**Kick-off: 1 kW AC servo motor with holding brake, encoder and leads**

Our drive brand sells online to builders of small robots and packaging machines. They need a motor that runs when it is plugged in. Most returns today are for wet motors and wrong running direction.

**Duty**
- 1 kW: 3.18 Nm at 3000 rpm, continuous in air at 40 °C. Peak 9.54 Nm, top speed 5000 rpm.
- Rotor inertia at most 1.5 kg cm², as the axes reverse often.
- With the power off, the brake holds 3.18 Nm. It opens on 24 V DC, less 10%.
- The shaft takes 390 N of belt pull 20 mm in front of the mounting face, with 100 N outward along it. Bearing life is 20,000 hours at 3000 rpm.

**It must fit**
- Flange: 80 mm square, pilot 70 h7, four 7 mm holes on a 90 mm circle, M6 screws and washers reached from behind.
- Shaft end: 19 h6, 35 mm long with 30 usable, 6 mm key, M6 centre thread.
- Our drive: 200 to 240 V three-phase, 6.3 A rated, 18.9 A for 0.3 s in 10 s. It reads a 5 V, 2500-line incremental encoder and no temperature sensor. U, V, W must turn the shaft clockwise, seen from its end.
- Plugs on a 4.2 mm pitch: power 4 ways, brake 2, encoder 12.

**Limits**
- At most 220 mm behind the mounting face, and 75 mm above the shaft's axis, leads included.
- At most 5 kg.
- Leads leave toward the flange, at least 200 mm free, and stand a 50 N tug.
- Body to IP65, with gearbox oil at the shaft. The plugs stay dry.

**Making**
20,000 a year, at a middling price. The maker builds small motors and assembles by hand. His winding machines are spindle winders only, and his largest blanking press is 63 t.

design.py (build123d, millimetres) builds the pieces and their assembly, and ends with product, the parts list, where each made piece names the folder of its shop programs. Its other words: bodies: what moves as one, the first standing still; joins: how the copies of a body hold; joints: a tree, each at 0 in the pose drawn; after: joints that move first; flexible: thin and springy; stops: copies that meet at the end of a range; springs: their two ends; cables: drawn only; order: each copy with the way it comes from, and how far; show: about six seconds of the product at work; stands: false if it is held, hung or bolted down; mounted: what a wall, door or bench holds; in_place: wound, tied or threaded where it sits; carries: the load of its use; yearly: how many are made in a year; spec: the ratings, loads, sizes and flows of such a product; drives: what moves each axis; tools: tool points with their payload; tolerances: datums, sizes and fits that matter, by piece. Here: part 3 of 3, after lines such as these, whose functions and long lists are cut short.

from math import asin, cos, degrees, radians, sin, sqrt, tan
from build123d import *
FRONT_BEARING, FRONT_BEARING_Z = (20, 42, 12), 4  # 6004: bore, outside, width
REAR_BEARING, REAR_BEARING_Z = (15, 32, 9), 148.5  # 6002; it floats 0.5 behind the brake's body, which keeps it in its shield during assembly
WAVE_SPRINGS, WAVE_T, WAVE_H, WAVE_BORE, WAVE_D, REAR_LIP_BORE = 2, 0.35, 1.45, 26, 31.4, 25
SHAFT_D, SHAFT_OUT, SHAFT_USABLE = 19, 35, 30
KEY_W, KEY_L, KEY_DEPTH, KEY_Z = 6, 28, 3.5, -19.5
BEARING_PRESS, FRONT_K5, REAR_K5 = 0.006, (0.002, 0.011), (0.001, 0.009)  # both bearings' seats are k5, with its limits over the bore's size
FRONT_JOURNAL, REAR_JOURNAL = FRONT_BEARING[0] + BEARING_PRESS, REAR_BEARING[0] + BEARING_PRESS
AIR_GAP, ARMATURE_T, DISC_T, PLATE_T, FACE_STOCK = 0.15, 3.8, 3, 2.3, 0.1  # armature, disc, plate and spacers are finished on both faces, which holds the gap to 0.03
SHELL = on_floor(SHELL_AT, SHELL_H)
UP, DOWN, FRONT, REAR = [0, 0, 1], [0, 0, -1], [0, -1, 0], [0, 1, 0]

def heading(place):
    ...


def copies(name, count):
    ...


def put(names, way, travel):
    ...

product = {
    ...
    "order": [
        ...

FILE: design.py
        {"group": "wound brake bobbin", "steps": [{"put": ["Brake bobbin-1"]}, {"put": ["Brake coil-1"], "in_place": "wound"}]},
        {"group": "brake", "steps": [
            {"put": ["Brake body-1"]},
            put("@wound brake bobbin", FRONT, 17),
            put(copies("Brake spring", 6), FRONT, 15),
            put(copies("Brake spacer", 3), FRONT, 10),
            put("Armature-1", FRONT, 12),
            put("Friction disc-1", FRONT, 10),  # the spacers centre it within the lead of the hub's teeth
            put("Brake plate-1", FRONT, 10),
            put(copies("Plate screw", 3), FRONT, 20)]},
        {"group": "rear end", "steps": [
            {"put": ["Rear shield-1"]},
            *(put(name, FRONT, 50) for name in copies("Wave spring", WAVE_SPRINGS)[::-1]),
            put(["Rear bearing inner ring-1", "Rear bearing outer ring-1"], FRONT, 50),
            put("@brake", FRONT, 35),
            put(copies("Brake screw", 3), FRONT, 40),
            put("Rear O-ring-1", FRONT, 10),
            put("Cover O-ring-1", REAR, 10)]},
        {"group": "power plug", "steps": [{"put": ["Power plug-1"]}, {"put": ["Power plug boot-1"], "in_place": "poured"}]},
        {"group": "brake plug", "steps": [{"put": ["Brake plug-1"]}, {"put": ["Brake plug boot-1"], "in_place": "poured"}]},
        {"group": "hood", "steps": [{"put": ["Hood-1"]}, put(["Power gland-1", "Small gland-1"], FRONT, 10)]},
        {"group": "outlet", "steps": [{"put": ["Encoder outlet-1"]}, put("Small gland-2", FRONT, 10)]},
        {"group": "cover", "steps": [
            {"put": ["Encoder cover-1"]},
            put("Grommet-1", UP, 10),
            put("Outlet gasket-1", UP, 15),
            put("@outlet", UP, 20),  # the lead's signal plug goes in through the grommet
            put(copies("Outlet sleeve", 2), UP, 20),
            put(copies("Outlet screw", 2), UP, 25)]},
        {"put": ["@rotor"]},
        put("Bearing retainer-1", FRONT, 55),
        put(["Front bearing inner ring-1", "Front bearing outer ring-1"], FRONT, 55),
        put("Circlip-1", FRONT, 42),
        put("Front shield-1", FRONT, 55),
        put(copies("Retainer screw", 3), REAR, 12),
        put("Front O-ring-1", REAR, 168),
        # A fixture holds the rotor between its two centres against the magnets' pull, and guides housing and rear end on to it
        put("@housed stator", REAR, 168),
        # The brake's cores are drawn through the potting's channel. 24 V frees the disc, and the shaft is turned until its teeth enter;
        # a sleeve through the shield's lip presses the inner ring home
        put("@rear end", REAR, 60),
        put(copies("Tie bolt", 4), REAR, 135),
        put(["Encoder body-1", "Encoder shaft-1"], REAR, 15),
        put(copies("Encoder screw", 3), REAR, 30),
        put("Signal plug-1", DOWN, 6),
        # Phasing: with the brake open, direct current from U to V pulls the rotor to its pole. The encoder's shaft is turned until
        # the index and U's edge lie there, and the hub screw is tightened; the spring plate's slots trim the rest
        put("Hub screw-1", REAR, 28),
        put("@cover", REAR, 40),
        put(copies("Cover screw", 4), REAR, 60),
        put("Toothed washer-1", UP, 10),
        put("Earth lug-1", UP, 10),
        put("Earth washer-1", UP, 10),
        put("Earth screw-1", UP, 10),
        put("Hood gasket-1", UP, 10),
        put("Phase socket-1", UP, 10),
        put("Phase plug-1", FRONT, 8),
        put("Brake coil socket-1", UP, 10),
        put("Brake coil plug-1", FRONT, 8),
        put("@hood", UP, 15),  # it slides up its leads for plugging; the glands are tightened once it is down
        put(copies("Hood sleeve", 4), UP, 20),
        put(copies("Hood screw", 4), UP, 25),
        put("Oil seal-1", FRONT, 40),
        put("Key-1", UP, 10),
        put("Label-1", [1, 0, 0], 10),
        put("@power plug", UP, 20),
        put("@brake plug", UP, 20),
        put("Backshell-1", UP, 20),
        put("Ferrule-1", heading(SHELL), 30),
        put("Encoder plug-1", heading(SHELL), 12),
    ],
    "show": [
        {"move": {"brake": AIR_GAP}, "seconds": 0.4},
        {"move": {"shaft": 90}, "seconds": 0.8},
        {"move": {"shaft": 1170}, "seconds": 2.2, "steady": True},
        {"move": {"shaft": 0}, "seconds": 2.2},
        {"move": {"brake": 0}, "seconds": 0.4},
    ],
    "carries": [{"on": ["Shaft-1"], "newtons": 390}],
    "tolerances": {"Shaft": {"features": [
        {"at": [SHAFT_D / 2, 0, KEY_Z], "size": "h6"},
        {"at": [FRONT_JOURNAL / 2, 0, FRONT_BEARING_Z + FRONT_BEARING[2] / 2], "size": [round(limit - BEARING_PRESS, 3) for limit in FRONT_K5]},
        {"at": [REAR_JOURNAL / 2, 0, REAR_BEARING_Z + REAR_BEARING[2] / 2], "size": [round(limit - BEARING_PRESS, 3) for limit in REAR_K5]}]}},
    "stands": False,
    "mounted": ["Front shield-1"],
    "spec": {"grams": 4450, "volts": 230, "watts": 1000, "ip": 65, "mates": [["Front shield-1", "PCD 90"], ["Shaft-1", "M6"]], "loads": [{"joint": "shaft", "newton_metres": 9.54}]},  # IP65 holds for the body, and IP20 for the plugs
}
